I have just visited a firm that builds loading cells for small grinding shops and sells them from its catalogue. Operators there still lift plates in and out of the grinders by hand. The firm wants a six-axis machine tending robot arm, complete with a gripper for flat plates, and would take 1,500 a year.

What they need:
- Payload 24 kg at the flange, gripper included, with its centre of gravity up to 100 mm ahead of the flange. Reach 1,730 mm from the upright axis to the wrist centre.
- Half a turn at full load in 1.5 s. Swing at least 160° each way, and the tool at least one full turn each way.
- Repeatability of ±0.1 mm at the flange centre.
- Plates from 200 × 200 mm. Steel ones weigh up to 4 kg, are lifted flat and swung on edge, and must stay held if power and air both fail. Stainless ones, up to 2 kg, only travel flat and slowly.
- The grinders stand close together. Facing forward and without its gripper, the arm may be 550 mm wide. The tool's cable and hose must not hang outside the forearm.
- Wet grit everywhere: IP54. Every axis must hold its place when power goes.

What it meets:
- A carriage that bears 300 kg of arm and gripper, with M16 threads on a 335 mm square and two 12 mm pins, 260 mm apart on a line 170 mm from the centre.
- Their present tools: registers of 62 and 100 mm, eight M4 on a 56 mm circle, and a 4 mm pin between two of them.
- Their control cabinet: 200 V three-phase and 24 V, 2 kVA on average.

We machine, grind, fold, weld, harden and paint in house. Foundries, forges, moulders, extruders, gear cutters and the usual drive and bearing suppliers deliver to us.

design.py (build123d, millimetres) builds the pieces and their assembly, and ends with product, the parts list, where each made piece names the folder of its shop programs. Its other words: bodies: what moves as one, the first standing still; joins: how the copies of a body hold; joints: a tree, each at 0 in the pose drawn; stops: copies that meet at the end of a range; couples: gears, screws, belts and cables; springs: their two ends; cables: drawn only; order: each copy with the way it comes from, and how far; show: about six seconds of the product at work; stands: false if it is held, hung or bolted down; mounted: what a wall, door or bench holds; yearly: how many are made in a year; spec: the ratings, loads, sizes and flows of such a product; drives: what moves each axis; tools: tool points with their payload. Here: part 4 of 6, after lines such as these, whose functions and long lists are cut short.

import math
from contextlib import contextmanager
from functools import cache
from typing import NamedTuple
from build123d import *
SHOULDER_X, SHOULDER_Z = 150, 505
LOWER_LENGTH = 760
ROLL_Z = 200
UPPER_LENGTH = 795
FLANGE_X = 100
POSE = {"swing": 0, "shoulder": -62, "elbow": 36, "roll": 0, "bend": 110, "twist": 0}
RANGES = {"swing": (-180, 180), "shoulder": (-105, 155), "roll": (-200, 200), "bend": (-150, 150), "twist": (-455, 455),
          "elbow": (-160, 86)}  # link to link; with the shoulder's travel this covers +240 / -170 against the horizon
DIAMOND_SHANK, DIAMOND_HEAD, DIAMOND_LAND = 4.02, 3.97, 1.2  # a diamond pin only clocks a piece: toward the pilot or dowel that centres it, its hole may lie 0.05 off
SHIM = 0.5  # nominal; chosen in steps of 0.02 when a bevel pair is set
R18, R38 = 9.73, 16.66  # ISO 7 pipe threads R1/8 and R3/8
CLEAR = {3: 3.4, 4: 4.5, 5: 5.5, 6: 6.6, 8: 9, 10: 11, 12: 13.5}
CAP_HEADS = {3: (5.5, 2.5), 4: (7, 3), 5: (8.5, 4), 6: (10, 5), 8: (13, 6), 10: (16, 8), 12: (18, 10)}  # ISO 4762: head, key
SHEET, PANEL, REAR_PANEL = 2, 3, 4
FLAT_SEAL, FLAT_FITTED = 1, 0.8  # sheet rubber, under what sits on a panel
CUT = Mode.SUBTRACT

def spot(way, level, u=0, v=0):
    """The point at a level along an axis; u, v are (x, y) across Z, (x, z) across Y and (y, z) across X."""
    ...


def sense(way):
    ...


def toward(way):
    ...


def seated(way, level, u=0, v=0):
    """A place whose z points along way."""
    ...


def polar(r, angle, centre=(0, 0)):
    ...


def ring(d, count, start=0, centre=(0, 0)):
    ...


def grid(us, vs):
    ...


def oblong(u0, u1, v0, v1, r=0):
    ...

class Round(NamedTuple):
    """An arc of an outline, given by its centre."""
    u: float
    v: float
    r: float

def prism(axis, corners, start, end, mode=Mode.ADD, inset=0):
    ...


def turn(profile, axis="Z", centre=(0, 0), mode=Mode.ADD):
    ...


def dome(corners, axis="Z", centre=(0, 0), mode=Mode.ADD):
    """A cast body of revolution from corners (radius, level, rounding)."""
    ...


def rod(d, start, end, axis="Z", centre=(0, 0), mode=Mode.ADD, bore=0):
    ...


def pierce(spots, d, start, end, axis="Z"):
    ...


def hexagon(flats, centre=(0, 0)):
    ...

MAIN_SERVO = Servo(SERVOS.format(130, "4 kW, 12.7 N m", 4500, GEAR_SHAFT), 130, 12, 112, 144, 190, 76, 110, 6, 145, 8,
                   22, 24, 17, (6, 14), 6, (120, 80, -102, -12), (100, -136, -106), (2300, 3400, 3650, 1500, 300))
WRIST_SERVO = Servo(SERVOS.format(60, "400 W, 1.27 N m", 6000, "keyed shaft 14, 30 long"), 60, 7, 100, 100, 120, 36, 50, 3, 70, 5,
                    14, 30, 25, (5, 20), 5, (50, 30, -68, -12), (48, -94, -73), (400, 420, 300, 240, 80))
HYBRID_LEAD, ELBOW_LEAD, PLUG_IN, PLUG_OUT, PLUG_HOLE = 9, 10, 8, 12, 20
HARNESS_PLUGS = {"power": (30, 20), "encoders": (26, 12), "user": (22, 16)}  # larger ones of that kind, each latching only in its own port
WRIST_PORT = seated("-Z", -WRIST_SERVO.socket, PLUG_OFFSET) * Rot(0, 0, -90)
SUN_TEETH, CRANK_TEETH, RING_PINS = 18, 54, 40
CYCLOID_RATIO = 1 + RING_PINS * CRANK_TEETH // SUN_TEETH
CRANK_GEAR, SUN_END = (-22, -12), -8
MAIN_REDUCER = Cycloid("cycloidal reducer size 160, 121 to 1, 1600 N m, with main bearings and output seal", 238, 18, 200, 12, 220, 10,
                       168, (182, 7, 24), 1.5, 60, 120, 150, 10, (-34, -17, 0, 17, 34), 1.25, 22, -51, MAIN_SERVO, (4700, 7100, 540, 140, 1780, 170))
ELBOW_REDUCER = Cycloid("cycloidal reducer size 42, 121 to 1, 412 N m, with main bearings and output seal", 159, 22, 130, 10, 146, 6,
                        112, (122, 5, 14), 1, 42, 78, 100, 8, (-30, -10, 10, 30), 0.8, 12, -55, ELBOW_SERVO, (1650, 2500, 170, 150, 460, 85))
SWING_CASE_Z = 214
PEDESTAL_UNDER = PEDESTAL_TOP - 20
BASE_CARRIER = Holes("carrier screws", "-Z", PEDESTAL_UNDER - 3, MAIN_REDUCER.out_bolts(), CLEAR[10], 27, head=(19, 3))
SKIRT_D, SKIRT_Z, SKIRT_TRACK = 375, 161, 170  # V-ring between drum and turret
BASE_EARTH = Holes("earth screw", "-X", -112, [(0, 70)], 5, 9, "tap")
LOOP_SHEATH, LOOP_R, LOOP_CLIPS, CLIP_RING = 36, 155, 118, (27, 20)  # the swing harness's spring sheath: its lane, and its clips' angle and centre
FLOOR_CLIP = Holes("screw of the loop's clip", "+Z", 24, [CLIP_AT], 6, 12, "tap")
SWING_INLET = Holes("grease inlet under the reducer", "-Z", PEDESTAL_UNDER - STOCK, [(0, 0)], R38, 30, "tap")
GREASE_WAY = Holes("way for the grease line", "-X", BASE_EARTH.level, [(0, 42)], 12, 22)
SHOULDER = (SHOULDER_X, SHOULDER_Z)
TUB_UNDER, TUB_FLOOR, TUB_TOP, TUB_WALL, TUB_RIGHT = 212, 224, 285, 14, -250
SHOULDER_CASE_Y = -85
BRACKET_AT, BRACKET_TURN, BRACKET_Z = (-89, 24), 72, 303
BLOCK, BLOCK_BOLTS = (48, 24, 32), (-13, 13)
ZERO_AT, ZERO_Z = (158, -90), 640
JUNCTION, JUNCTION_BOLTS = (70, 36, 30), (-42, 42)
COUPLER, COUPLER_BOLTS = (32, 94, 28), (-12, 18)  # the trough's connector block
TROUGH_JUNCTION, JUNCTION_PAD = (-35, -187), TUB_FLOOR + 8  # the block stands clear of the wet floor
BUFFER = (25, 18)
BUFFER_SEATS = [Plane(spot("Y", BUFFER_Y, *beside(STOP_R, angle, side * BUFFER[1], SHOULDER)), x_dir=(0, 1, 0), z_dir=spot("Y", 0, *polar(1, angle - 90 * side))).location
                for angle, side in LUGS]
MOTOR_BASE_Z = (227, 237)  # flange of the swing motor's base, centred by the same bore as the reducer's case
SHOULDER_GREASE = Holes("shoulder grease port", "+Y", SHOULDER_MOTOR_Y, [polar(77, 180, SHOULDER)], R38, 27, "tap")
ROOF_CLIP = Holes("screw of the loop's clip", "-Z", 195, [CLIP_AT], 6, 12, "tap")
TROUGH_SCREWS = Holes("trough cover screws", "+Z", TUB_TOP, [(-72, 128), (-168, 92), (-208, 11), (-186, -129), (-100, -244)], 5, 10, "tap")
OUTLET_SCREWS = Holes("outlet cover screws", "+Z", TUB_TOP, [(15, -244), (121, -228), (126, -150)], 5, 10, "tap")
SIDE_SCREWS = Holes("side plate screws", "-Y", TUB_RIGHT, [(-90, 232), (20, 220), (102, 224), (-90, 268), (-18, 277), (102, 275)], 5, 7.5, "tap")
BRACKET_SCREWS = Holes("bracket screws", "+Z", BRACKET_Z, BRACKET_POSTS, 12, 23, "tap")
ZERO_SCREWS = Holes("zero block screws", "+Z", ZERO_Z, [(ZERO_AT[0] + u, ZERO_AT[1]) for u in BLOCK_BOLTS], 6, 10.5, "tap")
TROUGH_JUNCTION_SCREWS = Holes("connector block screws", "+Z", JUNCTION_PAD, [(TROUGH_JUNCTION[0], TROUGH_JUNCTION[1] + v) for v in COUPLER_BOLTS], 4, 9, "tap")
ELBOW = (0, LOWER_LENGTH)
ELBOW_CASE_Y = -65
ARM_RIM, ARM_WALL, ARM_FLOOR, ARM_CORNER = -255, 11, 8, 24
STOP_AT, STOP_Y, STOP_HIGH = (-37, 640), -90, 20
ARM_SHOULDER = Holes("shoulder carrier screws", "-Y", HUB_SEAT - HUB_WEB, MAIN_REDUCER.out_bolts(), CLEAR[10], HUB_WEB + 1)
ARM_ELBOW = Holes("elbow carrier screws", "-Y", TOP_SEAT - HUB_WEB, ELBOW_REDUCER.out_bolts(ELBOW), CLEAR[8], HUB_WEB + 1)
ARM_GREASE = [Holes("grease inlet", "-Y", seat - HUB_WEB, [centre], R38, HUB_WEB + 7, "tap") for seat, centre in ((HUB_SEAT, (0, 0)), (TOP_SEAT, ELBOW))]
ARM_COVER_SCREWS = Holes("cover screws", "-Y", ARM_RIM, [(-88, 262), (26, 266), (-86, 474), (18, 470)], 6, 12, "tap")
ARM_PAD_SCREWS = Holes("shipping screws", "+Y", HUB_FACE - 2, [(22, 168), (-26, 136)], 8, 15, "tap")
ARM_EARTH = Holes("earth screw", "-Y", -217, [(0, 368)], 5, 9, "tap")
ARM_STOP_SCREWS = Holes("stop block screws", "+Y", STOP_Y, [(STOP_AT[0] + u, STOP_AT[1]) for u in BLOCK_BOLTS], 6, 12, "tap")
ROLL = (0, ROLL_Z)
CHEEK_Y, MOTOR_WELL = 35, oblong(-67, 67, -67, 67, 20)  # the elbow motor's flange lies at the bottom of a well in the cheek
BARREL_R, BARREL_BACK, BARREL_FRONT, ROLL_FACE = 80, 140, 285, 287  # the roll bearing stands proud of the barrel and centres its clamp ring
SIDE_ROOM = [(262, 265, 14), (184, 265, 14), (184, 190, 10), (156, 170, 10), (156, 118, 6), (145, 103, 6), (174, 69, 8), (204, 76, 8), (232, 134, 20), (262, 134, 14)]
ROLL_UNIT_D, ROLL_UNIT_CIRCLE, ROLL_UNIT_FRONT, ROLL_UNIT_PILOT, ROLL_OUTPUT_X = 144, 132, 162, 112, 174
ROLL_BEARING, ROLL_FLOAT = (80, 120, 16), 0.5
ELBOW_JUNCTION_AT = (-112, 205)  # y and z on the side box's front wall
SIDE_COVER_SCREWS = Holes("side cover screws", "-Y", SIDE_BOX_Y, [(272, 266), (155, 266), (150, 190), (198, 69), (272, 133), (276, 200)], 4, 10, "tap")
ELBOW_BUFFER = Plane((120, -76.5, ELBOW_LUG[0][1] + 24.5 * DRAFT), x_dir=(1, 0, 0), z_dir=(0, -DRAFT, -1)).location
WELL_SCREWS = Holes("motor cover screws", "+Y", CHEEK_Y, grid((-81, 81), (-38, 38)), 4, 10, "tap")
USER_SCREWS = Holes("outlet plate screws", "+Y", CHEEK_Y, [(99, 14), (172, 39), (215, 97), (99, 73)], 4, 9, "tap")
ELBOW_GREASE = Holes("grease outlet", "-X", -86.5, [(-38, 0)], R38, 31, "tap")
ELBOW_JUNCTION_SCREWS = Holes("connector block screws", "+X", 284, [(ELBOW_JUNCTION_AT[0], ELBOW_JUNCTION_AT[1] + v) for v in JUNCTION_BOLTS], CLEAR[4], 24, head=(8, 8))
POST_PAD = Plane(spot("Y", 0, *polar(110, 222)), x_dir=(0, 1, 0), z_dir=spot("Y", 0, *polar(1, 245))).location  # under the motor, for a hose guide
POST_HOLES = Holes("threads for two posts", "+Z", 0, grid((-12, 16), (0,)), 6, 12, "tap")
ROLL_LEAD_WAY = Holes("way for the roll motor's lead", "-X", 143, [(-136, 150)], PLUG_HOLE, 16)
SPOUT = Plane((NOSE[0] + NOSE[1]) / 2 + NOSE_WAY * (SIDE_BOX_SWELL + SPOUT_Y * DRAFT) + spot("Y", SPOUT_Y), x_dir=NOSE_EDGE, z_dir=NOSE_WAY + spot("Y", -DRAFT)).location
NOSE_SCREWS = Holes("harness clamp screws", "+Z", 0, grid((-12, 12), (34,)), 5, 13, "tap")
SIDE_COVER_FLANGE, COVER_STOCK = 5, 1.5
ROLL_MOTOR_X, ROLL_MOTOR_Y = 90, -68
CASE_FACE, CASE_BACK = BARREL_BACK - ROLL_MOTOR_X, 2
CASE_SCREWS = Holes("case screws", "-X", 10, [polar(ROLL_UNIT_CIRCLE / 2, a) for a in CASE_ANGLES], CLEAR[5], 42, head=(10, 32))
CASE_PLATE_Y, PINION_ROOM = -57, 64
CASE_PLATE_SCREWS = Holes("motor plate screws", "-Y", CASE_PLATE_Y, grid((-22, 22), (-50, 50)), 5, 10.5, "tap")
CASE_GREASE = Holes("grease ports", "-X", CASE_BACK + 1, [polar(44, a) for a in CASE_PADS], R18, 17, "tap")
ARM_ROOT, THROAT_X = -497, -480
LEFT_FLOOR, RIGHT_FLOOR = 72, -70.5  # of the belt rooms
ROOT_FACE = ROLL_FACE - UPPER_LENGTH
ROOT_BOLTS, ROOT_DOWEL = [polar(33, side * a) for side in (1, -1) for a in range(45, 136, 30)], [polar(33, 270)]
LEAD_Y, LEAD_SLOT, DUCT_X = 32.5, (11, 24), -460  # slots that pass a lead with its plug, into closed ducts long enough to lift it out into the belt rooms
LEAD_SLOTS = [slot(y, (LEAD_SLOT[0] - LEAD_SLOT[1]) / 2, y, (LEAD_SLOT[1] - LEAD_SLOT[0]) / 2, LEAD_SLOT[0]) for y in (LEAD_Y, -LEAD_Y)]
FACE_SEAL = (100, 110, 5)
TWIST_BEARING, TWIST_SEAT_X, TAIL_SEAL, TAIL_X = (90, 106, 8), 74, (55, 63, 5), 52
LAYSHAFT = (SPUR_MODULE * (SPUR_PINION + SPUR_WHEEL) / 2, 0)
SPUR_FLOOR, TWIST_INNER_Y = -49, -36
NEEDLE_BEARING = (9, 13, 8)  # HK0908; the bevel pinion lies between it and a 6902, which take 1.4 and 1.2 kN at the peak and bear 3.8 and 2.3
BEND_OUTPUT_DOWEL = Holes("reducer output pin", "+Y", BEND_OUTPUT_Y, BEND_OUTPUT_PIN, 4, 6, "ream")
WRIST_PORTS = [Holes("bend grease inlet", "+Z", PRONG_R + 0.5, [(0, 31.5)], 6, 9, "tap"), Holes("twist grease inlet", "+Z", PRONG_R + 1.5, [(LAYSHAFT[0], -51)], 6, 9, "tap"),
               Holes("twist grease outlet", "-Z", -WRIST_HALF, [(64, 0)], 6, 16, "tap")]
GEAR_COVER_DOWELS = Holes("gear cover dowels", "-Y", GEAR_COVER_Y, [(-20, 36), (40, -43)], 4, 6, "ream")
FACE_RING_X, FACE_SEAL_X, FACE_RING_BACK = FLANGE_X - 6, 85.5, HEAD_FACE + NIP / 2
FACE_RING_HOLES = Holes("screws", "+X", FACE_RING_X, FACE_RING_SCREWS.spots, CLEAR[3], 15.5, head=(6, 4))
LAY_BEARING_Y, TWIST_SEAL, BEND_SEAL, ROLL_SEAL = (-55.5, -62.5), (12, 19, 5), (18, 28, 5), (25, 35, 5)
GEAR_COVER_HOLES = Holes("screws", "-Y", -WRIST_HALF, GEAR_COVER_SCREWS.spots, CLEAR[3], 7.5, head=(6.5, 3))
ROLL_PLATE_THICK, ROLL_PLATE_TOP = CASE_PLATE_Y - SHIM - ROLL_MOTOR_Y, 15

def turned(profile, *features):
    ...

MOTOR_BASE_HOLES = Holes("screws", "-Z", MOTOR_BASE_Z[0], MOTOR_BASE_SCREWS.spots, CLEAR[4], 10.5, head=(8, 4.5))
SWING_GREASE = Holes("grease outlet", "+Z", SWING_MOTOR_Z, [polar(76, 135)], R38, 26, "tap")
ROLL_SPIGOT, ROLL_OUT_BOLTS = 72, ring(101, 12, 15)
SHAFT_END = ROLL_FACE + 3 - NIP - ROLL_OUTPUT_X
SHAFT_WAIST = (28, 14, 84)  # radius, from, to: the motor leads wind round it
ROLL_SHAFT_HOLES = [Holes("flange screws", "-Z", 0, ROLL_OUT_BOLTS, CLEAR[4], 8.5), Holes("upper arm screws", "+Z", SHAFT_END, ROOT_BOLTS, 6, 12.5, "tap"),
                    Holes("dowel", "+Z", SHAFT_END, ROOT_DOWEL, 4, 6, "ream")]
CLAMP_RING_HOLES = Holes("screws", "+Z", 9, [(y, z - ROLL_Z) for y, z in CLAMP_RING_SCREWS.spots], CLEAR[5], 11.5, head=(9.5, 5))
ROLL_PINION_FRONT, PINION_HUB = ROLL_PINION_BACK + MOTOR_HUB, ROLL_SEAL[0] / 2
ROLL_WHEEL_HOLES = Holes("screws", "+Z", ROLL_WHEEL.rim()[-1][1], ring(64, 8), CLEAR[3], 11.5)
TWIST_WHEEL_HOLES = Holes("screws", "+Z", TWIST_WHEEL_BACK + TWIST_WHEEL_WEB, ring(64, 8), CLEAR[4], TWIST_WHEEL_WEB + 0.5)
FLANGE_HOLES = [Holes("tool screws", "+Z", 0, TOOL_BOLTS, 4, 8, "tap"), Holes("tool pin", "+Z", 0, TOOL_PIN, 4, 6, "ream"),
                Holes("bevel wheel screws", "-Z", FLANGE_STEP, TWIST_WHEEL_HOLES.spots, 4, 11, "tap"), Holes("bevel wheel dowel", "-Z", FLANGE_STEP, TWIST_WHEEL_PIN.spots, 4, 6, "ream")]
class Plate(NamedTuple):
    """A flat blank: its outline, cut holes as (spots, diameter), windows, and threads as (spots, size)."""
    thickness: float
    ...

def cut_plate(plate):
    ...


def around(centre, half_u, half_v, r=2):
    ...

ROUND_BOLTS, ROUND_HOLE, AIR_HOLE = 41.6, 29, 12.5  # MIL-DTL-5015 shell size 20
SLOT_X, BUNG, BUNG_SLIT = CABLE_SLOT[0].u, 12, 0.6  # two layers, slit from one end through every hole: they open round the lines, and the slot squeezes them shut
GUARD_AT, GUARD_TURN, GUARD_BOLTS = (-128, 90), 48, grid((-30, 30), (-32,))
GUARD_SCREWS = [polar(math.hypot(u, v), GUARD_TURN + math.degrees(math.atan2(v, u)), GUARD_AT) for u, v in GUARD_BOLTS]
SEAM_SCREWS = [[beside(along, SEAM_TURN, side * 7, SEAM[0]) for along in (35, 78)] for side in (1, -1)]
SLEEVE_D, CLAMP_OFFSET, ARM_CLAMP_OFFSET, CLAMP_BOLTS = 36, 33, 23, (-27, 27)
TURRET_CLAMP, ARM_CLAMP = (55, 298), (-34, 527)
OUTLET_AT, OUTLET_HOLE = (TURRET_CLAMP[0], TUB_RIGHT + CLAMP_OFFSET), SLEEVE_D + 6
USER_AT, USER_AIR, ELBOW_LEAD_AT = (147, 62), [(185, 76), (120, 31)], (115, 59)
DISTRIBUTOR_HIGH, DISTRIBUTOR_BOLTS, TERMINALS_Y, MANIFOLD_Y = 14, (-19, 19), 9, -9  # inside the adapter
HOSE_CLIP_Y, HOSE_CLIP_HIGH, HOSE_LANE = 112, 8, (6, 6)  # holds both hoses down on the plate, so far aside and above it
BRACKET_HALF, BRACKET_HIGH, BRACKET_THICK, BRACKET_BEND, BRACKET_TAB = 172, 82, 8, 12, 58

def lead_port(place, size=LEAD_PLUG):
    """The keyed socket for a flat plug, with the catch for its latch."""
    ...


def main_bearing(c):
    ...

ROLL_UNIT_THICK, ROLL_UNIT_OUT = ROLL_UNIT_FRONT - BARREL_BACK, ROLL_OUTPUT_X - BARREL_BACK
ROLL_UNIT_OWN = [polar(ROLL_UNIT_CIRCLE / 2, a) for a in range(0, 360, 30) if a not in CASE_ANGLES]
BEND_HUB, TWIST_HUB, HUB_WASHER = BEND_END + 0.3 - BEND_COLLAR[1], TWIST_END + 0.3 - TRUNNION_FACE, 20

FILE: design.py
def make_lead_bush():
    with BuildPart() as rubber:
        prism("Z", LEAD_SLOTS[0], SHAFT_WAIST[2], SHAFT_END)
        pierce([(LEAD_Y, 0)], HYBRID_LEAD, 0, SHAFT_END)
    return rubber.part


def o_ring(bore, cord=2):
    with BuildPart() as rubber:
        Torus((bore + cord) / 2, cord / 2)
    return rubber.part


def parallel_key(key):
    width, length = key
    with BuildPart() as steel:
        with BuildSketch():
            SlotOverall(length, width)
        extrude(amount=width)
        chamfer(steel.edges().filter_by(Plane.XY), 0.05 * width)
    return steel.part


@cache
def screw(name):
    """ISO 4762 cap screws and ISO 7380 button heads, by their names."""
    d, length = (int(n) for n in name.split(" M")[1].split("x"))
    shank = [(0, -length), (d / 2, -length, min(0.12 * d, 0.6)), (d / 2, 0)]
    with BuildPart() as steel:
        if name.startswith("ISO4762"):
            head, key = CAP_HEADS[d]
            turn([*shank, (head / 2, 0), (head / 2, d, 0.1 * d), (0, d)])
            prism("Z", hexagon(key), 0.45 * d, d, CUT)
        else:
            turn([*shank, (0.95 * d, 0), (0.95 * d, 0.08 * d), (0.86 * d, 0.22 * d), (0.39 * d, 0.55 * d), (0, 0.55 * d)])
            prism("Z", hexagon(0.62 * d), 0.2 * d, d, CUT)
    return steel.part


def nut(d, flats, high):
    with BuildPart() as steel:
        prism("Z", hexagon(flats), 0, high)
        rod(d, 0, high, mode=CUT)
    return steel.part


def make_hub_washer():
    return turned([(2.65, 0), (HUB_WASHER / 2, 0), (HUB_WASHER / 2, 1), (2.65, 1)])


def make_dowel():
    return turned([(0, 0), (2, 0, 0.4), (2, 10, 0.4), (0, 10)])


def make_diamond_pin():
    """A round shank, and a head that is relieved along x."""
    with BuildPart() as pin:
        turn([(0, -6), (DIAMOND_SHANK / 2, -6, 0.4), (DIAMOND_SHANK / 2, 0), (DIAMOND_HEAD / 2, 0), (DIAMOND_HEAD / 2, 4, 0.5), (0, 4)])
        land = DIAMOND_LAND / 2
        edge = math.sqrt((DIAMOND_HEAD / 2) ** 2 - land ** 2)
        for side in (1, -1):
            flank = [(land + (edge - abs(v)) * math.tan(math.radians(25)), v) for v in (3, 0, -3)]
            prism("Z", [(side * u, side * v, 0) for u, v in (*flank, (3, -3), (3, 3))], 0, 4, CUT)
    return pin.part


def taper_plug(d, length, key):
    with BuildPart() as plug:
        turn([(0, -length), (d / 2, -length, 0.8), (d / 2, 0), (0, 0)])
        prism("Z", hexagon(key), -length / 2, 0, CUT)
    return plug.part


def make_stop_buffer():
    return turned([(0, -15), (5, -15, 0.6), (5, 0), (BUFFER[0] / 2, 0), (BUFFER[0] / 2, BUFFER[1], 2), (0, BUFFER[1])])


def standoff(d, flats, high, stud):
    with BuildPart() as post:
        prism("Z", hexagon(flats), 0, high)
        rod(d, -stud, 0)
        rod(d, high - stud - 1, high, mode=CUT)
    return post.part


def connector_flange(long):
    corners = [(0, -long / 2 - 3, 8), (18, 10 - long / 2, 4), (18, long / 2 - 10, 4), (0, long / 2 + 3, 8), (-18, long / 2 - 10, 4), (-18, 10 - long / 2, 4)]
    return Plate(4, corners, [(grid((0,), (5 - long / 2, long / 2 - 5)), CLEAR[4])])


def connector_gasket(long):
    return cut_plate(connector_flange(long)._replace(thickness=FLAT_SEAL, windows=[around((0, 0), 11, long / 2 - 13)]))


def bulkhead_connector(long, contacts):
    flange = connector_flange(long)
    with BuildPart() as housing:
        extrude(flange.blank(), amount=flange.thickness, dir=(0, 0, 1))
        prism("Z", around((0, 0), 14.5, long / 2 - 10, 4), 4, 22)
        prism("Z", around((0, 0), 11, long / 2 - 14), 12, 22, CUT)
        prism("Z", around((0, 0), 10.5, long / 2 - 13.5), -22, 0)
        turn([(0, -24), (4, -24, 1), (4, -20), (2.5, -20), (2.5, 20), (4, 20), (4, 24, 1), (0, 24)], "X", (0, 10))  # latch pins
        with Locations((0, 0, 9)), GridLocations(6, 5.5, 3, contacts // 3):
            Cylinder(1.25, 6, mode=CUT)
    return housing.part


LUG_LENGTH, LUG_RISE = 16, 2.8


def make_round_socket():
    with BuildPart() as socket:
        prism("Z", around((0, 0), 19, 19, 4), 0, 3)
        turn([(0, -16), (14, -16), (14, 0), (15, 0), (15, 20, 1), (12.5, 20), (12.5, 12), (0, 12)])
        pierce(ring(ROUND_BOLTS, 4, 45), CLEAR[3], 0, 3)
    return socket.part


def make_socket_gasket():
    return cut_plate(Plate(FLAT_SEAL, around((0, 0), 19, 19, 4), [([(0, 0)], ROUND_HOLE), (ring(ROUND_BOLTS, 4, 45), CLEAR[3])]))


def make_sealing_washer():
    return turned([(AIR_HOLE / 2, 0), (10, 0), (10, FLAT_SEAL), (AIR_HOLE / 2, FLAT_SEAL)])


def make_socket_cap():
    """Comes off for the cell's own cable."""
    return turned([(15, 10), (17.5, 10), (17.5, 22, 1), (0, 22), (0, 20), (15, 20)])


def make_skirt_seal():
    # V-ring of form L, 10% under size as sold; its lip is drawn free and its bore as stretched on
    return turned([(SKIRT_D / 2 + r, z) for r, z in ((0, 0), (5, 0), (6.5, 6), (3, 6), (6.5, 9), (5.5, 10.5), (0, 6.5))])


def make_earth_lug():
    with BuildPart() as lug:
        prism("Z", [Round(0, 0, 5), (9, -1.5, 0), (9, 1.5, 0)], 0, 1)
        rod(5, 8, LUG_LENGTH, "X", (0, LUG_RISE))
        rod(5.3, 0, 1, mode=CUT)
    return lug.part


def stud_fitting():
    with BuildPart() as fitting:
        prism("Z", hexagon(17), 0, 7)
        turn([(0, -9), (R38 / 2, -9, 0.8), (R38 / 2, 0), (6, 0), (6, 11), (0, 11)])
        turn([(0, -9), (2, -9), (2, -3), (3, -3), (3, 11), (0, 11)], mode=CUT)
    return fitting.part


def distributor(port, spots):
    """A small block on two lugs, with ports in its top."""
    with BuildPart() as housing:
        prism("Z", around((0, 0), 23, 5), 0, 4)
        prism("Z", around((0, 0), 15, 6, 1), 0, DISTRIBUTOR_HIGH)
        pierce(grid(spots, (0,)), port, DISTRIBUTOR_HIGH - 3, DISTRIBUTOR_HIGH)
        pierce(grid(DISTRIBUTOR_BOLTS, (0,)), CLEAR[3], 0, 4)
    return housing.part


def angle_plug():
    with BuildPart() as plug:
        dome([(15, 8, 0), (19, 8, 1), (19, 26, 1), (15, 26, 1), (15, 58, 13), (0, 58, 0), (0, 20, 0), (15, 20, 0)])
        rod(22, 0, 32, "X", (0, 42))
    return plug.part


def make_air_bulkhead():
    with BuildPart() as union:
        prism("Z", hexagon(22), 0, 15)
        rod(12, -12, 0)
        rod(7.5, -22, -12)
        rod(R38, 3, 15, mode=CUT)  # Rc 3/8
        rod(5, -22, 3, mode=CUT)
    return union.part


GREASE_TUBE, GREASE_HEAD, GREASE_TAIL, TUBE_STOP, UNION_NUT = 6, 10, 22, 15, (13, 27.5)  # ISO 8434-1, light series 6


def make_grease_bulkhead():
    with BuildPart() as union:
        prism("Z", hexagon(19), 0, GREASE_HEAD)
        turn([(0, -GREASE_TAIL), (6, -GREASE_TAIL, 0.8), (6, 0), (0, 0)])
        rod(R18, 2, GREASE_HEAD, mode=CUT)  # Rc 1/8, which no air fitting enters
        turn([(0, -GREASE_TAIL), (4, -GREASE_TAIL), (GREASE_TUBE / 2, 5 - GREASE_TAIL), (GREASE_TUBE / 2, -TUBE_STOP), (2, -TUBE_STOP), (2, 2), (0, 2)], mode=CUT)
    return union.part


def make_grease_union_nut():
    """Drawn with the cutting ring that it drives into the bulkhead's cone."""
    with BuildPart() as union:
        prism("Z", hexagon(14), -UNION_NUT[1], -UNION_NUT[0])
        turn([(0, -UNION_NUT[1]), (GREASE_TUBE / 2, -UNION_NUT[1]), (GREASE_TUBE / 2, 3 - GREASE_TAIL), (3.4, 3 - GREASE_TAIL), (4, -GREASE_TAIL), (6, -GREASE_TAIL),
              (6, -UNION_NUT[0]), (0, -UNION_NUT[0])], mode=CUT)
    return union.part


def make_grease_nipple():
    """DIN 71412 A."""
    with BuildPart() as nipple:
        prism("Z", hexagon(11), 0, 3)
        turn([(0, -5.5), (R18 / 2, -5.5, 0.6), (R18 / 2, 0), (3, 0), (3, 3), (2.45, 4.4), (2.45, 5.8), (3.25, 6.8), (3.25, 7.9), (1.6, 10.5), (0, 10.5)])
        rod(2.5, -5.5, 3, mode=CUT)
    return nipple.part


# The base loop plugs into the trough block from behind and the arm harness from ahead, latches up; its other end plugs into the elbow block's side.
TROUGH_PORTS = {(line, way): seated(way, sense(way) * COUPLER[0] / 2, along, COUPLER[2] / 2) * Rot(0, 0, 90 + 90 * sense(way))
                for line, along in zip(HARNESS_PLUGS, (-29, 3, 31)) for way in ("-X", "+X")}
ELBOW_INLETS = {line: seated("+Y", JUNCTION[1] / 2, along, JUNCTION[2] / 2) for line, along in zip(HARNESS_PLUGS, (17, -17))}
ELBOW_PORTS = {name: Pos(u, 0, JUNCTION[2]) * Rot(0, 0, 90) for name, u in zip(("twist", "bend", "roll", "elbow"), range(-24, 25, 16))}


def make_trough_connector_block():
    thick, long, high = COUPLER
    with BuildPart() as housing:
        prism("Z", around((0, 0), thick / 2, long / 2, 1), 0, high)
        pierce(grid((0,), COUPLER_BOLTS), CLEAR[4], 0, high)
        for (line, _), port in TROUGH_PORTS.items():
            lead_port(port, HARNESS_PLUGS[line])
    return housing.part


def make_elbow_connector_block():
    long, wide, high = JUNCTION
    with BuildPart() as housing:
        prism("Z", around((0, 0), JUNCTION_BOLTS[1] + 6, 6), 0, 8)
        prism("Z", around((0, 0), long / 2, wide / 2, 0.5), 0, high)
        pierce(grid(JUNCTION_BOLTS, (0,)), 4, 0, 8)
        for port in ELBOW_PORTS.values():
            lead_port(port)
        for line, port in ELBOW_INLETS.items():
            lead_port(port, HARNESS_PLUGS[line])
    return housing.part


def harness_clamp(offset):
    with BuildPart() as clamp:
        prism("Y", [(-34, 0, 0), (34, 0, 0), (34, 16, 3), Round(0, offset, 22.5), (-34, 16, 3)], -9, 9)
        rod(SLEEVE_D, -9, 9, "Y", (0, offset), CUT)
        prism("Y", oblong(-0.5, 0.5, offset, 60), -9, 9, CUT)
        pierce(grid(CLAMP_BOLTS, (0,)), 5, 0, 13)
    return clamp.part


END_CLAMP_FOOT, END_CLAMP_HIGH = 6, 22


def make_sleeve_end_clamp():
    with BuildPart() as clamp:
        prism("Z", [Round(0, 0, 22), (22, 42, 4), (-22, 42, 4)], 1, END_CLAMP_FOOT)
        prism("Z", oblong(-22, 22, 23, 42, 4), 0, 1)
        turn([(0, END_CLAMP_FOOT), (22, END_CLAMP_FOOT), (22, END_CLAMP_HIGH, 1), (0, END_CLAMP_HIGH)])
        turn([(0, 0), (14.5, 0), (14.5, 4), (SLEEVE_D / 2, 4), (SLEEVE_D / 2, END_CLAMP_HIGH - 2), (SLEEVE_D / 2 + 1.5, END_CLAMP_HIGH), (0, END_CLAMP_HIGH)], mode=CUT)
        prism("Z", oblong(-0.25, 0.25, -23, 0), 0, END_CLAMP_HIGH, CUT)
        pierce(NOSE_SCREWS.spots, CLEAR[5], 0, END_CLAMP_FOOT)
    return clamp.part


def make_loop_clip():
    """DIN 3016 form 1, with its rubber lining."""
    with BuildPart() as clip:
        prism("Z", [Round(0, 0, 7.5), (CLIP_RING[0] + 2, -7.5, 0), (CLIP_RING[0] + 2, 7.5, 0)], 0, 1.6)
        rod(2 * CLIP_RING[1] - 0.4, -7.5, 7.5, "Y", CLIP_RING, bore=LOOP_SHEATH)
        rod(CLEAR[6], 0, 2, mode=CUT)
    return clip.part


CELL, CELL_SPOTS, CELL_Z = (14.5, 25), (-16, 0, 16), 9.25  # IEC size 1/2 AA


def make_cell_holder():
    with BuildPart() as holder:
        prism("Z", around((0, 0), 34, 5), 0, 3)
        prism("Z", around((0, 0), 25, 16), 0, CELL_Z + 2.5)
        pierce(grid(CELL_SPOTS, (CELL_Z,)), CELL[0], -CELL[1] / 2, CELL[1] / 2, "Y")
        pierce(grid((-30, 30), (0,)), CLEAR[3], 0, 3)
    return holder.part


def make_backup_cell():
    return turned([(0, -CELL[1] / 2), (CELL[0] / 2, -CELL[1] / 2, 0.5), (CELL[0] / 2, CELL[1] / 2 - 1, 0.5), (2.2, CELL[1] / 2 - 1), (2.2, CELL[1] / 2), (0, CELL[1] / 2)])


MAGNET_DROP, MAGNET_HIGH, MAGNET_ROD = 32, 28, 90


def holding_magnet(d):
    poles, coil = MAGNET_HIGH, MAGNET_HIGH - 0.5
    return turned([(4, 0), (d / 2, 0, 1), (d / 2, poles, 0.5), (d / 2 - 3, poles), (d / 2 - 3, coil), (d / 4, coil), (d / 4, poles), (0, poles), (0, 12), (4, 12)])


def make_magnet_rod():
    return turned([(0, -MAGNET_ROD), (4, -MAGNET_ROD, 0.6), (4, 0, 0.6), (0, 0)])


def make_cup_fitting():
    with BuildPart() as fitting:
        prism("Z", hexagon(14), 0, 5)
        turn([(0, -6), (3, -6), (3, 5), (4, 5), (4, 10), (5, 10), (4, 12), (0, 12)])
        rod(3, -6, 12, mode=CUT)
    return fitting.part


def suction_cup(d):
    return turned([(4, 5), (8, 5), (8, 12), (d / 2, 20), (d / 2, 21), (d / 2 - 2, 21), (4, 15), (4, 12), (5, 10), (4, 10)])


def make_hose_clip():
    lane, high = HOSE_LANE
    with BuildPart() as clip:
        prism("Z", around((0, 0), lane + 5, 5, 1), 0, HOSE_CLIP_HIGH)
        pierce(grid((-lane, lane), (high,)), 6, -5, 5, "Y")
        rod(CLEAR[3], 0, HOSE_CLIP_HIGH, mode=CUT)
    return clip.part


def make_hose_fitting():
    with BuildPart() as fitting:
        prism("Z", hexagon(12), 0, 12)
        turn([(0, -6), (3, -6), (3, 12), (5.5, 12), (5.5, 18), (0, 18)])
        turn([(0, -6), (1.5, -6), (1.5, 4), (3, 4), (3, 18), (0, 18)], mode=CUT)
    return fitting.part


# ================================================================ where each copy sits, on which body, and in what order it goes in
LINK = {"base": Rot(0, 0, 90)}
LINK["turret"] = LINK["base"] * Rot(0, 0, POSE["swing"])
LINK["lower arm"] = LINK["turret"] * Pos(SHOULDER_X, 0, SHOULDER_Z) * Rot(0, POSE["shoulder"], 0)
LINK["elbow"] = LINK["lower arm"] * Pos(0, 0, LOWER_LENGTH) * Rot(0, POSE["elbow"], 0)
LINK["upper arm"] = LINK["elbow"] * Pos(UPPER_LENGTH, 0, ROLL_Z) * Rot(POSE["roll"], 0, 0)
LINK["wrist"] = LINK["upper arm"] * Rot(0, POSE["bend"], 0)
LINK["flange"] = LINK["wrist"] * Rot(POSE["twist"], 0, 0)
BASE, TURRET, LOWER, CASING, UPPER, WRIST, HAND = LINK.values()
PLACES, BODIES, SCREWS, JOINS, JOINTS, COUPLES, BENCHES = {}, {name: [] for name in LINK}, {}, [], [], [], [[]]


def point(frame, *local):
    return [round(v, 3) for v in (frame * Pos(*local)).position]


def heading(frame, way):
    along = toward(way) if isinstance(way, str) else Vector(way)
    return [round(v, 6) for v in (frame * Pos(along)).position - frame.position]


def copy(name, body, *places):
    """Sets copies of a piece on a body, and gives their names."""
    placed = PLACES.setdefault(name, [])
    names = [f"{name}-{len(placed) + k + 1}" for k in range(len(places))]
    placed += places
    BODIES.setdefault(body, []).extend(names)
    return names


def put(names, frame=None, way="+Z", travel=40, **how):
    BENCHES[-1].append({"put": names, **({"from": heading(frame, way), "travel": travel} if frame else {}), **how})
    return names


def fit(name, body, *places, way="+Z", travel=40, join=None):
    """Copies of a piece that come in along one of their own axes."""
    names = put(copy(name, body, *places), places[0] if BENCHES[-1] else None, way, travel)
    JOINS.extend([n, *join] for n in names if join)
    return names[0]


def fasten(name, standard, body, frame, places, well=5):
    SCREWS[name] = standard
    fit(name, body, *(frame * place for place in places), travel=int(standard.split("x")[1]) + well)


def on(spots, level=0, way="+Z"):
    return [seated(way, level, *s) for s in spots]


@contextmanager
def aside(name, frame=None, way="+Z", travel=80, **how):
    """What is built on a bench first, and then goes in as one."""
    BENCHES.append([])
    yield
    steps = BENCHES.pop()
    BENCHES[-1].append({"group": name, "steps": steps})
    put(["@" + name], frame, way, travel, **how)


def hinge(name, parent, body, frame, way="+Z"):
    JOINTS.append({"name": name, "type": "hinge", "on": parent, "moves": body, "at": point(frame, 0, 0, 0), "axis": heading(frame, way)})
    if name in RANGES:
        JOINTS[-1]["range"] = [end - POSE[name] for end in RANGES[name]]


def geared(body, parent, frame, way, drive, between, **how):
    """A shaft on a hinge of its own that follows another joint."""
    hinge(body, parent, body, frame, way)
    COUPLES.append({"follows": body, "drive": drive, "between": between, **how})


def fit_bearing(name, place, housing, shaft, way="+Z", travel=30):
    """Both rings of a bearing; housing and shaft are each a body and the copy that the ring is fast on, or None if it floats."""
    rings = [copy(f"{name} {side} ring", body, place)[0] for side, (body, _) in (("outer", housing), ("inner", shaft))]
    # small outer rings are pressed in; the other rings are push fits that a shoulder and a screw or clamp ring hold
    JOINS.extend([one, seat, "press"] for one, (_, seat) in zip(rings, (housing, shaft)) if seat)
    put(rings, place, way, travel)


def fit_servo(name, m, body, rotor, place, phase):
    """A motor and the key in its shaft; phase is the place of its rotor."""
    parts = [copy(f"{name} motor {part}", body, place)[0] for part in ("frame", "stator", "brake", "encoder")]
    parts += copy(f"{name} motor bearing", body, *(place * Pos(0, 0, level) for level in m.bearing_levels))
    put(parts + copy(f"{name} motor rotor", rotor, phase))
    fit_key(m.shaft, m.key, rotor, phase * Pos(0, 0, m.tip - m.stub / 2))


def fit_key(d, key, body, place):
    fit(f"Key {key[0]} mm", body, place * seated("+X", d / 2 - 0.6 * key[0]) * Rot(0, 0, 90), travel=10)


def fit_diamond_pin(body, frame, holes, centre, seat):
    """In the last of these holes, relieved toward the pilot or dowel at centre."""
    at = spot(holes.way, holes.level, *holes.spots[-1])
    fit("Diamond pin", body, frame * Plane(at, x_dir=spot(holes.way, holes.level, *centre) - at, z_dir=toward(holes.way)).location, join=(seat, "press"))


def fit_end_screw(body, place):
    fit("Hub washer", body, place, travel=15)
    fasten("Hub screw", "ISO7380 M5x10", body, place, on([(0, 0)], 1))


def crank_phase(joint):
    return RING_PINS * POSE[joint] * (1 if joint == "shoulder" else -1)


def fit_cycloid(name, c, joint, housing, link, case, carrier):
    """A cycloidal reducer with its O-rings and case screws. The case sits on housing, the carrier on link."""
    cranks = [f"{joint} crank {k + 1}" for k in range(3)]
    with aside(f"{joint} reducer", case, travel=90):
        parts = copy(f"{name} reducer case", housing, case) + copy(f"{name} reducer carrier", link, carrier)
        parts += copy(f"{name} reducer seal", housing, case * seated("-Z", c.output - 5))
        for side, body, frame in (("outer", housing, case), ("inner", link, carrier)):
            parts += copy(f"{name} reducer {side} race", body, *(frame * Pos(0, 0, level) for level in (-main_bearing(c)[2], c.pins[2])))
        for crank, centre in zip(cranks, c.cranks):
            place = carrier * Pos(*centre) * Rot(0, 0, crank_phase(joint) + 180 / CRANK_TEETH)
            parts += copy(f"{name} reducer crank", crank, place)
            geared(crank, link, place, "-Z", f"{joint} rotor", [parts[-1], parts[0].replace("reducer case", "input gear")], ratio=-RING_PINS / CYCLOID_RATIO)
        for k, side in enumerate((1, -1)):
            disc, level = f"{joint} disc {k + 1}", carrier * Pos(*polar(side * c.throw, crank_phase(joint)), k * (c.pins[2] / 2 + 0.45) + 0.05)
            parts += copy(f"{name} reducer disc", disc, level * Rot(0, 0, 180 * k))
            geared(disc, cranks[0], level * Pos(*c.cranks[0]), "-Z", cranks[0], [parts[-1], *BODIES[cranks[0]]], ratio=-1, unit=True)
        put(parts)
        fit(f"{name} case O ring", housing, case * Pos(0, 0, -0.85), way="-Z")
        fit(f"{name} carrier O ring", link, carrier * Pos(0, 0, c.output - 0.8))
    fasten(f"{name} case screw", f"ISO4762 M{c.screw}x35", housing, case, on(c.case_bolts(), c.flange))
    return parts[1]


def fit_main_drive(name, c, joint, housing, casting, case, carrier, output, clocked, **how):
    """The seal, and the motor with its input gear, behind a cycloidal reducer; gives the place of its power plug."""
    m, rotor = c.servo, f"{joint} rotor"
    flange = case * Pos(0, 0, c.motor) * Rot(0, 0, clocked)
    carrier = carrier * Rot(0, 0, -crank_phase(joint) * CRANK_TEETH / SUN_TEETH)
    fit("Input seal", housing, flange * Pos(0, 0, m.nose + 1), way="-Z", travel=m.nose + 20, join=(casting, "press"))
    with aside(f"{joint} motor", None if how else flange, "-Z", 120, **how):
        fit_servo(name, m, housing, rotor, flange, carrier * Pos(0, 0, c.motor))
        gear = fit(f"{name} input gear", rotor, carrier)
        fasten(f"{name} input screw", f"ISO4762 M6x{30 if m is MAIN_SERVO else 35}", rotor, carrier, on([(0, 0)], SUN_END))
    fasten(f"{name} motor screw", f"ISO4762 M8x{25 if m is MAIN_SERVO else 30}", housing, flange, on(m.bolts(), -m.flange, "-Z"), 5 if m is MAIN_SERVO else 40)
    geared(rotor, housing, case, "-Z", joint, [gear, output], ratio=CYCLOID_RATIO * (1 if joint == "shoulder" else -1), unit=True)
    return flange * seated("+X", m.frame / 2 - 5, 0, -m.socket)


def fit_wrist_servo(body, rotor, flange, name, length, clocked=0):
    place = flange * Rot(0, 0, clocked)
    fit_servo("Wrist", WRIST_SERVO, body, rotor, place, flange)
    fit(f"{name} motor plate", body, flange)
    fasten(f"{name} motor screw", f"ISO4762 M5x{length}", body, place, on(WRIST_SERVO.bolts(), -WRIST_SERVO.flange, "-Z"), WRIST_SERVO.length)
    fit("Lead plug", body, place * WRIST_PORT, travel=12, join=(f"Wrist motor frame-{len(PLACES['Wrist motor frame'])}", "snap"))


def fit_earth(body, place):
    fit("Earth lug", body, place, travel=10)
    fasten("Earth screw", "ISO4762 M5x8", body, place, on([(0, 0)], 1))


def fit_clip(body, place):
    fit("Loop clip", body, place, travel=20)
    fasten("Loop clip screw", "ISO4762 M6x12", body, place, on([(0, 0)], 1.6))


def fit_gasket(name, body, *faces):
    """Flat seals on a panel's face, drawn free; gives the places of what squeezes them."""
    fit(name, body, *(face * Pos(0, 0, (FLAT_FITTED - FLAT_SEAL) / 2) for face in faces), travel=10)
    return [face * Pos(0, 0, FLAT_FITTED) for face in faces]


def fit_socket(body, face):
    (place,) = fit_gasket("Socket gasket", body, face)
    fit("Round socket", body, place)
    fasten("Round socket screw", "ISO7380 M3x8", body, place, on(ring(ROUND_BOLTS, 4, 45), 3))
    return place


def fit_air(body, frame, spots, outside, inside, way):
    """The air line's bulkhead has a hose fitting, a spare one a plug."""
    back = ("+" if way[0] == "-" else "-") + way[1]
    ports = fit_gasket("Sealing washer", body, *(frame * p for p in on(spots, outside, way)))
    fit("Air bulkhead", body, *ports)
    fit("Bulkhead nut", body, *(frame * p for p in on(spots, inside, back)))
    for fitting, port in zip(("Air fitting", "Pipe plug"), ports):
        fit(fitting, body, port * Pos(0, 0, 15), travel=15)


hinge("swing", "base", "turret", BASE)
hinge("shoulder", "turret", "lower arm", LOWER, "+Y")
hinge("elbow", "lower arm", "elbow", CASING, "+Y")
hinge("roll", "elbow", "upper arm", UPPER * Pos(ROOT_FACE, 0, 0), "+X")
hinge("bend", "upper arm", "wrist", WRIST, "+Y")
hinge("twist", "wrist", "flange", WRIST * Pos(TWIST_SEAT_X, 0, 0), "+X")

# ---------------------------------------------------------------- swing
SWING_AT = [frame * seated("-Z", SWING_CASE_Z) for frame in (TURRET, BASE)]
with aside("pedestal"):
    fit("Turret", "turret", TURRET)
    fit("Motor base O ring", "turret", TURRET * Pos(0, 0, MOTOR_BASE_Z[1] + 0.85), way="-Z", travel=90)
    fit("Swing motor base", "turret", TURRET, way="-Z", travel=120)
    fasten("Motor base screw", "ISO4762 M4x12", "turret", TURRET, MOTOR_BASE_HOLES.places(-MOTOR_BASE_HOLES.head[1]), 80)
    SWING_OUT = fit_cycloid("Main", MAIN_REDUCER, "swing", "turret", "base", *SWING_AT)
    for layer in (BUNG, BUNG / 2):
        fit("Cable bung", "turret", TURRET * Pos(SLOT_X, 0, TUB_FLOOR - 1 - layer), travel=20, join=("Turret-1", "press"))
    fit_clip("turret", TURRET * ROOF_CLIP.places()[0] * Rot(0, 0, -LOOP_CLIPS))
    with aside("drum", BASE, "-Z"):
        fit("Base", "base", BASE)
        fit("Skirt seal", "base", BASE * Pos(0, 0, SKIRT_Z), travel=15, join=("Base-1", "press"))
        fit_earth("base", BASE * BASE_EARTH.places()[0])
        fit_clip("base", BASE * FLOOR_CLIP.places()[0] * Rot(0, 0, LOOP_CLIPS))
        fit("Grease fitting", "base", BASE * SWING_INLET.places()[0], travel=15)
        fit("Grease line grommet", "base", BASE * GREASE_WAY.places()[0], travel=15, join=("Base-1", "press"))
    fasten("Main carrier screw", "ISO4762 M10x35", "base", BASE, on(BASE_CARRIER.spots, PEDESTAL_UNDER, "-Z"))
fit("Pipe plug", "turret", *(TURRET * p for p in SWING_GREASE.places()), travel=15)
SWING_PLUG = fit_main_drive("Main", MAIN_REDUCER, "swing", "turret", "Swing motor base-1", *SWING_AT, SWING_OUT, -45,
                            path=[heading(TURRET, (0, 0, 49)), heading(TURRET, (-45, 45, 0)), heading(TURRET, (0, 0, 400))]) * Rot(0, 0, 180)

# ---------------------------------------------------------------- shoulder
SHOULDER_AT = TURRET * seated("-Y", SHOULDER_CASE_Y, *SHOULDER), LOWER * seated("-Y", SHOULDER_CASE_Y)
SHOULDER_OUT = fit_cycloid("Main", MAIN_REDUCER, "shoulder", "turret", "lower arm", *SHOULDER_AT)
for buffer_seat in BUFFER_SEATS:
    fit("Stop buffer", "turret", TURRET * buffer_seat, travel=20)
TROUGH_BLOCK = Pos(*TROUGH_JUNCTION, JUNCTION_PAD)
fit("Trough connector block", "turret", TURRET * TROUGH_BLOCK, travel=90)
fasten("Trough block screw", "ISO4762 M4x35", "turret", TURRET, TROUGH_JUNCTION_SCREWS.places(COUPLER[2]))
for (trunk, _), trunk_port in TROUGH_PORTS.items():
    fit(f"Harness {trunk} plug", "turret", TURRET * TROUGH_BLOCK * trunk_port, travel=12, join=("Trough connector block-1", "snap"))
with aside("outlet cover", path=[heading(TURRET, (0, 0, 8)), heading(TURRET, (0, -160, 0))]):
    fit("Outlet cover", "turret", TURRET * Pos(0, 0, TUB_TOP))
    fit("Outlet grommet", "turret", TURRET * Pos(*OUTLET_AT, TUB_TOP + SHEET), travel=12, join=("Outlet cover-1", "press"))
    fit("Seam strip", "turret", TURRET * Pos(0, 0, TUB_TOP - PANEL), way="-Z")
    fasten("Seam screw", "ISO7380 M4x6", "turret", TURRET, on(SEAM_SCREWS[1], TUB_TOP + SHEET))
with aside("trough cover", TURRET, travel=40):
    fit("Trough cover", "turret", TURRET * Pos(0, 0, TUB_TOP))
    fit("Lead guard", "turret", TURRET * Pos(*GUARD_AT, TUB_TOP + SHEET) * Rot(0, 0, GUARD_TURN))
    fasten("Cover screw", "ISO7380 M4x10", "turret", TURRET, on(GUARD_SCREWS, TUB_TOP + 2 * SHEET))
    fit("Guard nut", "turret", *(TURRET * p for p in on(GUARD_SCREWS, TUB_TOP, "-Z")), travel=10)
fasten("Tub screw", "ISO7380 M5x10", "turret", TURRET, TROUGH_SCREWS.places(SHEET) + OUTLET_SCREWS.places(SHEET))
fasten("Seam screw", "ISO7380 M4x6", "turret", TURRET, on(SEAM_SCREWS[0], TUB_TOP + SHEET))
with aside("side plate", TURRET, "-Y"):
    fit("Side plate", "turret", TURRET * seated("-Y", TUB_RIGHT))
    fit("Harness clamp", "turret", TURRET * seated("+Y", TUB_RIGHT, *TURRET_CLAMP))
    fasten("Clamp screw", "ISO7380 M5x12", "turret", TURRET * seated("-Y", TUB_RIGHT - PANEL, *TURRET_CLAMP), on(grid(CLAMP_BOLTS, (0,))))
fasten("Side plate screw", "ISO7380 M5x8", "turret", TURRET, SIDE_SCREWS.places(PANEL))
fit("Lifting bracket", "turret", TURRET * Pos(*BRACKET_AT, BRACKET_Z) * Rot(0, 0, BRACKET_TURN))
fasten("Bracket screw", "ISO4762 M12x25", "turret", TURRET, BRACKET_SCREWS.places(BRACKET_THICK))
fit("Zero block", "turret", TURRET * Pos(*ZERO_AT, ZERO_Z))
fasten("Zero block screw", "ISO4762 M6x40", "turret", TURRET, ZERO_SCREWS.places(BLOCK[2]))
fit("Lower arm", "lower arm", LOWER, way="-Y", travel=120)
fasten("Main carrier screw", "ISO4762 M10x35", "lower arm", LOWER, ARM_SHOULDER.places())
fit_earth("lower arm", LOWER * ARM_EARTH.places()[0] * Rot(0, 0, -90))
fasten("Shipping screw", "ISO4762 M8x12", "lower arm", LOWER, ARM_PAD_SCREWS.places())
fit("Elbow stop", "lower arm", LOWER * seated("+Y", STOP_Y, *STOP_AT))
fasten("Stop screw", "ISO4762 M6x30", "lower arm", LOWER, ARM_STOP_SCREWS.places(STOP_HIGH))
fit("Pipe plug", "turret", TURRET * SHOULDER_GREASE.places()[0], travel=15)
SHOULDER_PLUG = fit_main_drive("Main", MAIN_REDUCER, "shoulder", "turret", "Turret-1", *SHOULDER_AT, SHOULDER_OUT, 180) * Rot(0, 0, -45)

for motor_plug in (SWING_PLUG, SHOULDER_PLUG):
    fit("Motor plug", "turret", motor_plug, travel=15)

# ---------------------------------------------------------------- elbow, with the roll drive
ELBOW_AT = CASING * seated("-Y", ELBOW_CASE_Y), LOWER * seated("-Y", ELBOW_CASE_Y, *ELBOW)
GEAR_CASE = CASING * Pos(ROLL_MOTOR_X, 0, ROLL_Z)
ROLL_UNIT = CASING * seated("+X", BARREL_BACK, *ROLL)
ROLL_OUT = UPPER * seated("+X", ROLL_OUTPUT_X - UPPER_LENGTH)
BARREL_END = CASING * seated("+X", ROLL_FACE, *ROLL)
ROLL_MOTOR, ELBOW_BLOCK = GEAR_CASE * seated("+Y", ROLL_MOTOR_Y), seated("-X", SIDE_ROOM[0][0], *ELBOW_JUNCTION_AT) * Rot(0, 0, 90)
with aside("elbow", CASING, "+Y", 100):
    fit("Elbow housing", "elbow", CASING)
    with aside("roll reducer", ROLL_UNIT, "-Z", 170):
        put(copy("Roll reducer housing", "elbow", ROLL_UNIT) + copy("Roll reducer output", "upper arm", ROLL_OUT * Pos(0, 0, -ROLL_UNIT_OUT))
            + copy("Roll wave generator", "roll input", ROLL_UNIT))
        with aside("roll shaft", ROLL_OUT, travel=20):
            fit("Roll shaft", "upper arm", ROLL_OUT)
            fit("Liner seal", "upper arm", ROLL_OUT * seated("-Z", 2), join=("Roll shaft-1", "press"))
            fit("Lead bush", "upper arm", ROLL_OUT, ROLL_OUT * Rot(0, 0, 180), join=("Roll shaft-1", "press"))
        fasten("Roll shaft screw", "ISO4762 M4x14", "upper arm", ROLL_OUT, on(ROLL_OUT_BOLTS, 8))
        fit("Roll bevel wheel", "roll input", GEAR_CASE * seated("-X", 0))
        fasten("Roll wheel screw", "ISO4762 M3x16", "roll input", GEAR_CASE * seated("-X", 0), ROLL_WHEEL_HOLES.places())
    fasten("Roll reducer screw", "ISO4762 M5x25", "elbow", ROLL_UNIT, on(ROLL_UNIT_OWN, 6, "-Z"))
    fit_bearing("Roll bearing", BARREL_END * Pos(0, 0, -ROLL_BEARING[2]), ("elbow", None), ("upper arm", "Roll shaft-1"))
    fit("Roll clamp ring", "elbow", BARREL_END)
    fasten("Clamp ring screw", "ISO4762 M5x16", "elbow", BARREL_END, CLAMP_RING_HOLES.places(-CLAMP_RING_HOLES.head[1]))
    fit("Face seal", "elbow", BARREL_END * seated("-Z", 3.5 + FACE_SEAL[2]), way="-Z", join=("Roll clamp ring-1", "press"))
    with aside("roll gear case", GEAR_CASE, "-X", 60):
        fit("Roll gear case", "elbow", GEAR_CASE)
        fit("Roll liner", "elbow", GEAR_CASE * seated("+X", CASE_BACK + 3), travel=60, join=("Roll gear case-1", "press"))
        fit("Small pipe plug", "elbow", *(GEAR_CASE * p for p in CASE_GREASE.places()), travel=15)
    fasten("Gear case screw", "ISO4762 M5x40", "elbow", GEAR_CASE, CASE_SCREWS.places(-CASE_SCREWS.head[1]))
    fit("Roll shim", "elbow", GEAR_CASE * seated("-Y", CASE_PLATE_Y))
    # the motor is turned 6 degrees over its last 8 mm, as the spiral teeth slide into mesh
    with aside("roll motor", path=[heading(GEAR_CASE, (0, -out, 0)) for out in (8, 52)], lead=-480, at=point(ROLL_MOTOR, 0, 0, 0)):
        fit_wrist_servo("elbow", "roll rotor", ROLL_MOTOR, "Roll", 16, 90)
        fit("Roll input seal", "elbow", ROLL_MOTOR * Pos(0, 0, ROLL_PLATE_TOP - ROLL_SEAL[2]), join=("Roll motor plate-1", "press"))
        fit("Roll bevel pinion", "roll rotor", GEAR_CASE * seated("+Y", 0))
        fit_end_screw("roll rotor", GEAR_CASE * seated("+Y", ROLL_PINION_FRONT))
    fasten("Roll plate screw", "ISO4762 M5x20", "elbow", GEAR_CASE, CASE_PLATE_SCREWS.places(SHIM + ROLL_PLATE_THICK))
    fit("Elbow connector block", "elbow", CASING * ELBOW_BLOCK, way="+Y", travel=70)
    fasten("Elbow block screw", "ISO4762 M4x20", "elbow", CASING, ELBOW_JUNCTION_SCREWS.places(-8))
    fit("Lead plug", "elbow", *(CASING * ELBOW_BLOCK * port for port in ELBOW_PORTS.values()), travel=12, join=("Elbow connector block-1", "snap"))
    for trunk, trunk_port in ELBOW_INLETS.items():
        fit(f"Harness {trunk} plug", "elbow", CASING * ELBOW_BLOCK * trunk_port, travel=12, join=("Elbow connector block-1", "snap"))
    with aside("user outlet", CASING, "+Y", 40):
        fit("User outlet plate", "elbow", CASING * seated("-Y", CHEEK_Y + PANEL))
        USER_SOCKET = fit_socket("elbow", CASING * seated("+Y", CHEEK_Y + PANEL, *USER_AT))
        fit("Elbow lead grommet", "elbow", CASING * seated("+Y", CHEEK_Y + PANEL, *ELBOW_LEAD_AT), join=("User outlet plate-1", "press"))
        fit_air("elbow", CASING, USER_AIR, CHEEK_Y + PANEL, CHEEK_Y, "+Y")
    fasten("Cover screw", "ISO7380 M4x10", "elbow", CASING, USER_SCREWS.places(PANEL))
    fit("Roll lead grommet", "elbow", CASING * ROLL_LEAD_WAY.places(-0.8)[0], travel=15, join=("Elbow housing-1", "press"))
    fit("Elbow post", "elbow", *(CASING * POST_PAD * p for p in POST_HOLES.places(-0.1)), travel=15)
    fit("Stop buffer", "elbow", CASING * ELBOW_BUFFER, travel=20)
    fit("Pipe plug", "elbow", CASING * ELBOW_GREASE.places()[0], travel=15)
    ELBOW_OUT = fit_cycloid("Elbow", ELBOW_REDUCER, "elbow", "elbow", "lower arm", *ELBOW_AT)
fasten("Elbow carrier screw", "ISO4762 M8x35", "lower arm", LOWER, ARM_ELBOW.places())
fit("Pipe plug", "lower arm", *(LOWER * port.places()[0] for port in ARM_GREASE), travel=15)
fit_main_drive("Elbow", ELBOW_REDUCER, "elbow", "elbow", "Elbow housing-1", *ELBOW_AT, ELBOW_OUT, 180)
for half in (0, 180):
    fit("Elbow motor cover", "elbow", CASING * seated("+Y", CHEEK_Y) * Rot(0, 0, half), way="+Y", travel=70)
fasten("Cover screw", "ISO7380 M4x10", "elbow", CASING, WELL_SCREWS.places(SHEET))
fit("Sleeve end clamp", "elbow", CASING * SPOUT, travel=15)
fasten("End clamp screw", "ISO7380 M5x16", "elbow", CASING * SPOUT, NOSE_SCREWS.places(END_CLAMP_FOOT))
with aside("side cover", CASING, "-Y", 50):
    fit("Side box cover", "elbow", CASING)
    fit("Harness grommet", "elbow", CASING * SPOUT, way="+Y", join=("Side box cover-1", "press"))
fasten("Side cover screw", "ISO4762 M4x12", "elbow", CASING, SIDE_COVER_SCREWS.places(SIDE_COVER_FLANGE))
with aside("arm cover", LOWER, "-Y"):
    fit("Lower arm cover", "lower arm", LOWER * seated("-Y", ARM_RIM))
    fit("Arm harness clamp", "lower arm", LOWER * seated("+Y", ARM_RIM, *ARM_CLAMP))
    fasten("Clamp screw", "ISO7380 M5x12", "lower arm", LOWER * seated("-Y", ARM_RIM - SHEET, *ARM_CLAMP), on(grid(CLAMP_BOLTS, (0,))))
fasten("Arm cover screw", "ISO4762 M6x12", "lower arm", LOWER, ARM_COVER_SCREWS.places(SHEET))

# ---------------------------------------------------------------- upper arm and wrist
fit_diamond_pin("upper arm", ROLL_OUT, ROLL_SHAFT_HOLES[2], (0, 0), "Roll shaft-1")
fit("Upper arm", "upper arm", UPPER, way="+X")
fasten("Root screw", "ISO4762 M6x35", "upper arm", UPPER, on(ROOT_BOLTS, THROAT_X, "+X"))
BEVEL_APEX = WRIST * Pos(LAYSHAFT[0], 0, 0)
TWIST_IN, LAY = WRIST * seated("-Y", 0), WRIST * seated("-Y", 0, *LAYSHAFT)
TOOL = HAND * seated("+X", FLANGE_X)
IN_BODY, IN_COVER, ON_LAYSHAFT = ("wrist", "Wrist body-1"), ("wrist", "Wrist gear cover-1"), ("twist layshaft", "Twist bevel pinion-1")
AT_TRUNNION, ON_INPUT, ON_BEND_SHAFT = ("wrist", "Wrist trunnion-1"), ("twist input", "Twist pinion shaft-1"), ("bend input", "Bend shaft-1")
with aside("wrist", WRIST, "+X", 160):
    fit("Wrist body", "wrist", WRIST)
    fit("Tail seal", "wrist", WRIST * seated("+X", TAIL_X - TAIL_SEAL[2]), travel=50, join=("Wrist body-1", "press"))
    with aside("flange", WRIST, "+X", 60):
        fit("Wrist face ring", "wrist", WRIST)
        fit("Face seal", "wrist", WRIST * seated("-X", FACE_SEAL_X + FACE_SEAL[2]), way="-Z", join=("Wrist face ring-1", "press"))
        fit("Tool flange", "flange", TOOL, travel=70)
        fit_bearing("Twist bearing", WRIST * seated("+X", TWIST_SEAT_X), IN_BODY, ("flange", "Tool flange-1"), "-Z", 50)
        fit_diamond_pin("flange", TOOL, FLANGE_HOLES[3], (0, 0), "Tool flange-1")
        fit("Twist shim", "flange", HAND * seated("-X", TWIST_SEAT_X))
        fit("Twist bevel wheel", "flange", HAND * seated("-X", LAYSHAFT[0]))
        fasten("Twist wheel screw", "ISO4762 M4x20", "flange", HAND * seated("-X", LAYSHAFT[0]), TWIST_WHEEL_HOLES.places())
    fasten("Face ring screw", "ISO4762 M3x16", "wrist", WRIST, FACE_RING_HOLES.places(-FACE_RING_HOLES.head[1]))
    for needle_axis, needle_mouth in ((LAY, TWIST_INNER_Y), (TWIST_IN, SPUR_FLOOR)):
        fit("Needle bearing", "wrist", needle_axis * Pos(0, 0, -needle_mouth - NEEDLE_BEARING[2]), join=("Wrist body-1", "press"))
    with aside("layshaft", LAY, travel=40):
        fit("Twist bevel pinion", "twist layshaft", BEVEL_APEX * seated("+Y", 0))
        fit("Twist spur wheel", "twist layshaft", LAY, join=("Twist bevel pinion-1", "press"))
    fit("Dowel", "wrist", WRIST * GEAR_COVER_DOWELS.places(-6)[0], join=("Wrist body-1", "press"))
    fit_diamond_pin("wrist", WRIST, GEAR_COVER_DOWELS, GEAR_COVER_DOWELS.spots[0], "Wrist body-1")
    with aside("gear cover", WRIST, "-Y", 30):
        fit("Wrist gear cover", "wrist", WRIST)
        fit_bearing("Bearing 6902", LAY * Pos(0, 0, -LAY_BEARING_Y[0]), IN_COVER, ON_LAYSHAFT, "-Z")
    fasten("Gear cover screw", "ISO4762 M3x10", "wrist", WRIST, GEAR_COVER_HOLES.places(-GEAR_COVER_HOLES.head[1]))
    fit_diamond_pin("wrist", WRIST, BEND_OUTPUT_DOWEL, (0, 0), "Wrist body-1")
    for grease_port in WRIST_PORTS:
        fit("Grease plug", "wrist", WRIST * grease_port.places(-0.7)[0], travel=12)

BEND_UNIT, BEND_IN = UPPER * seated("+Y", LEFT_FLOOR), UPPER * seated("+Y", 0)
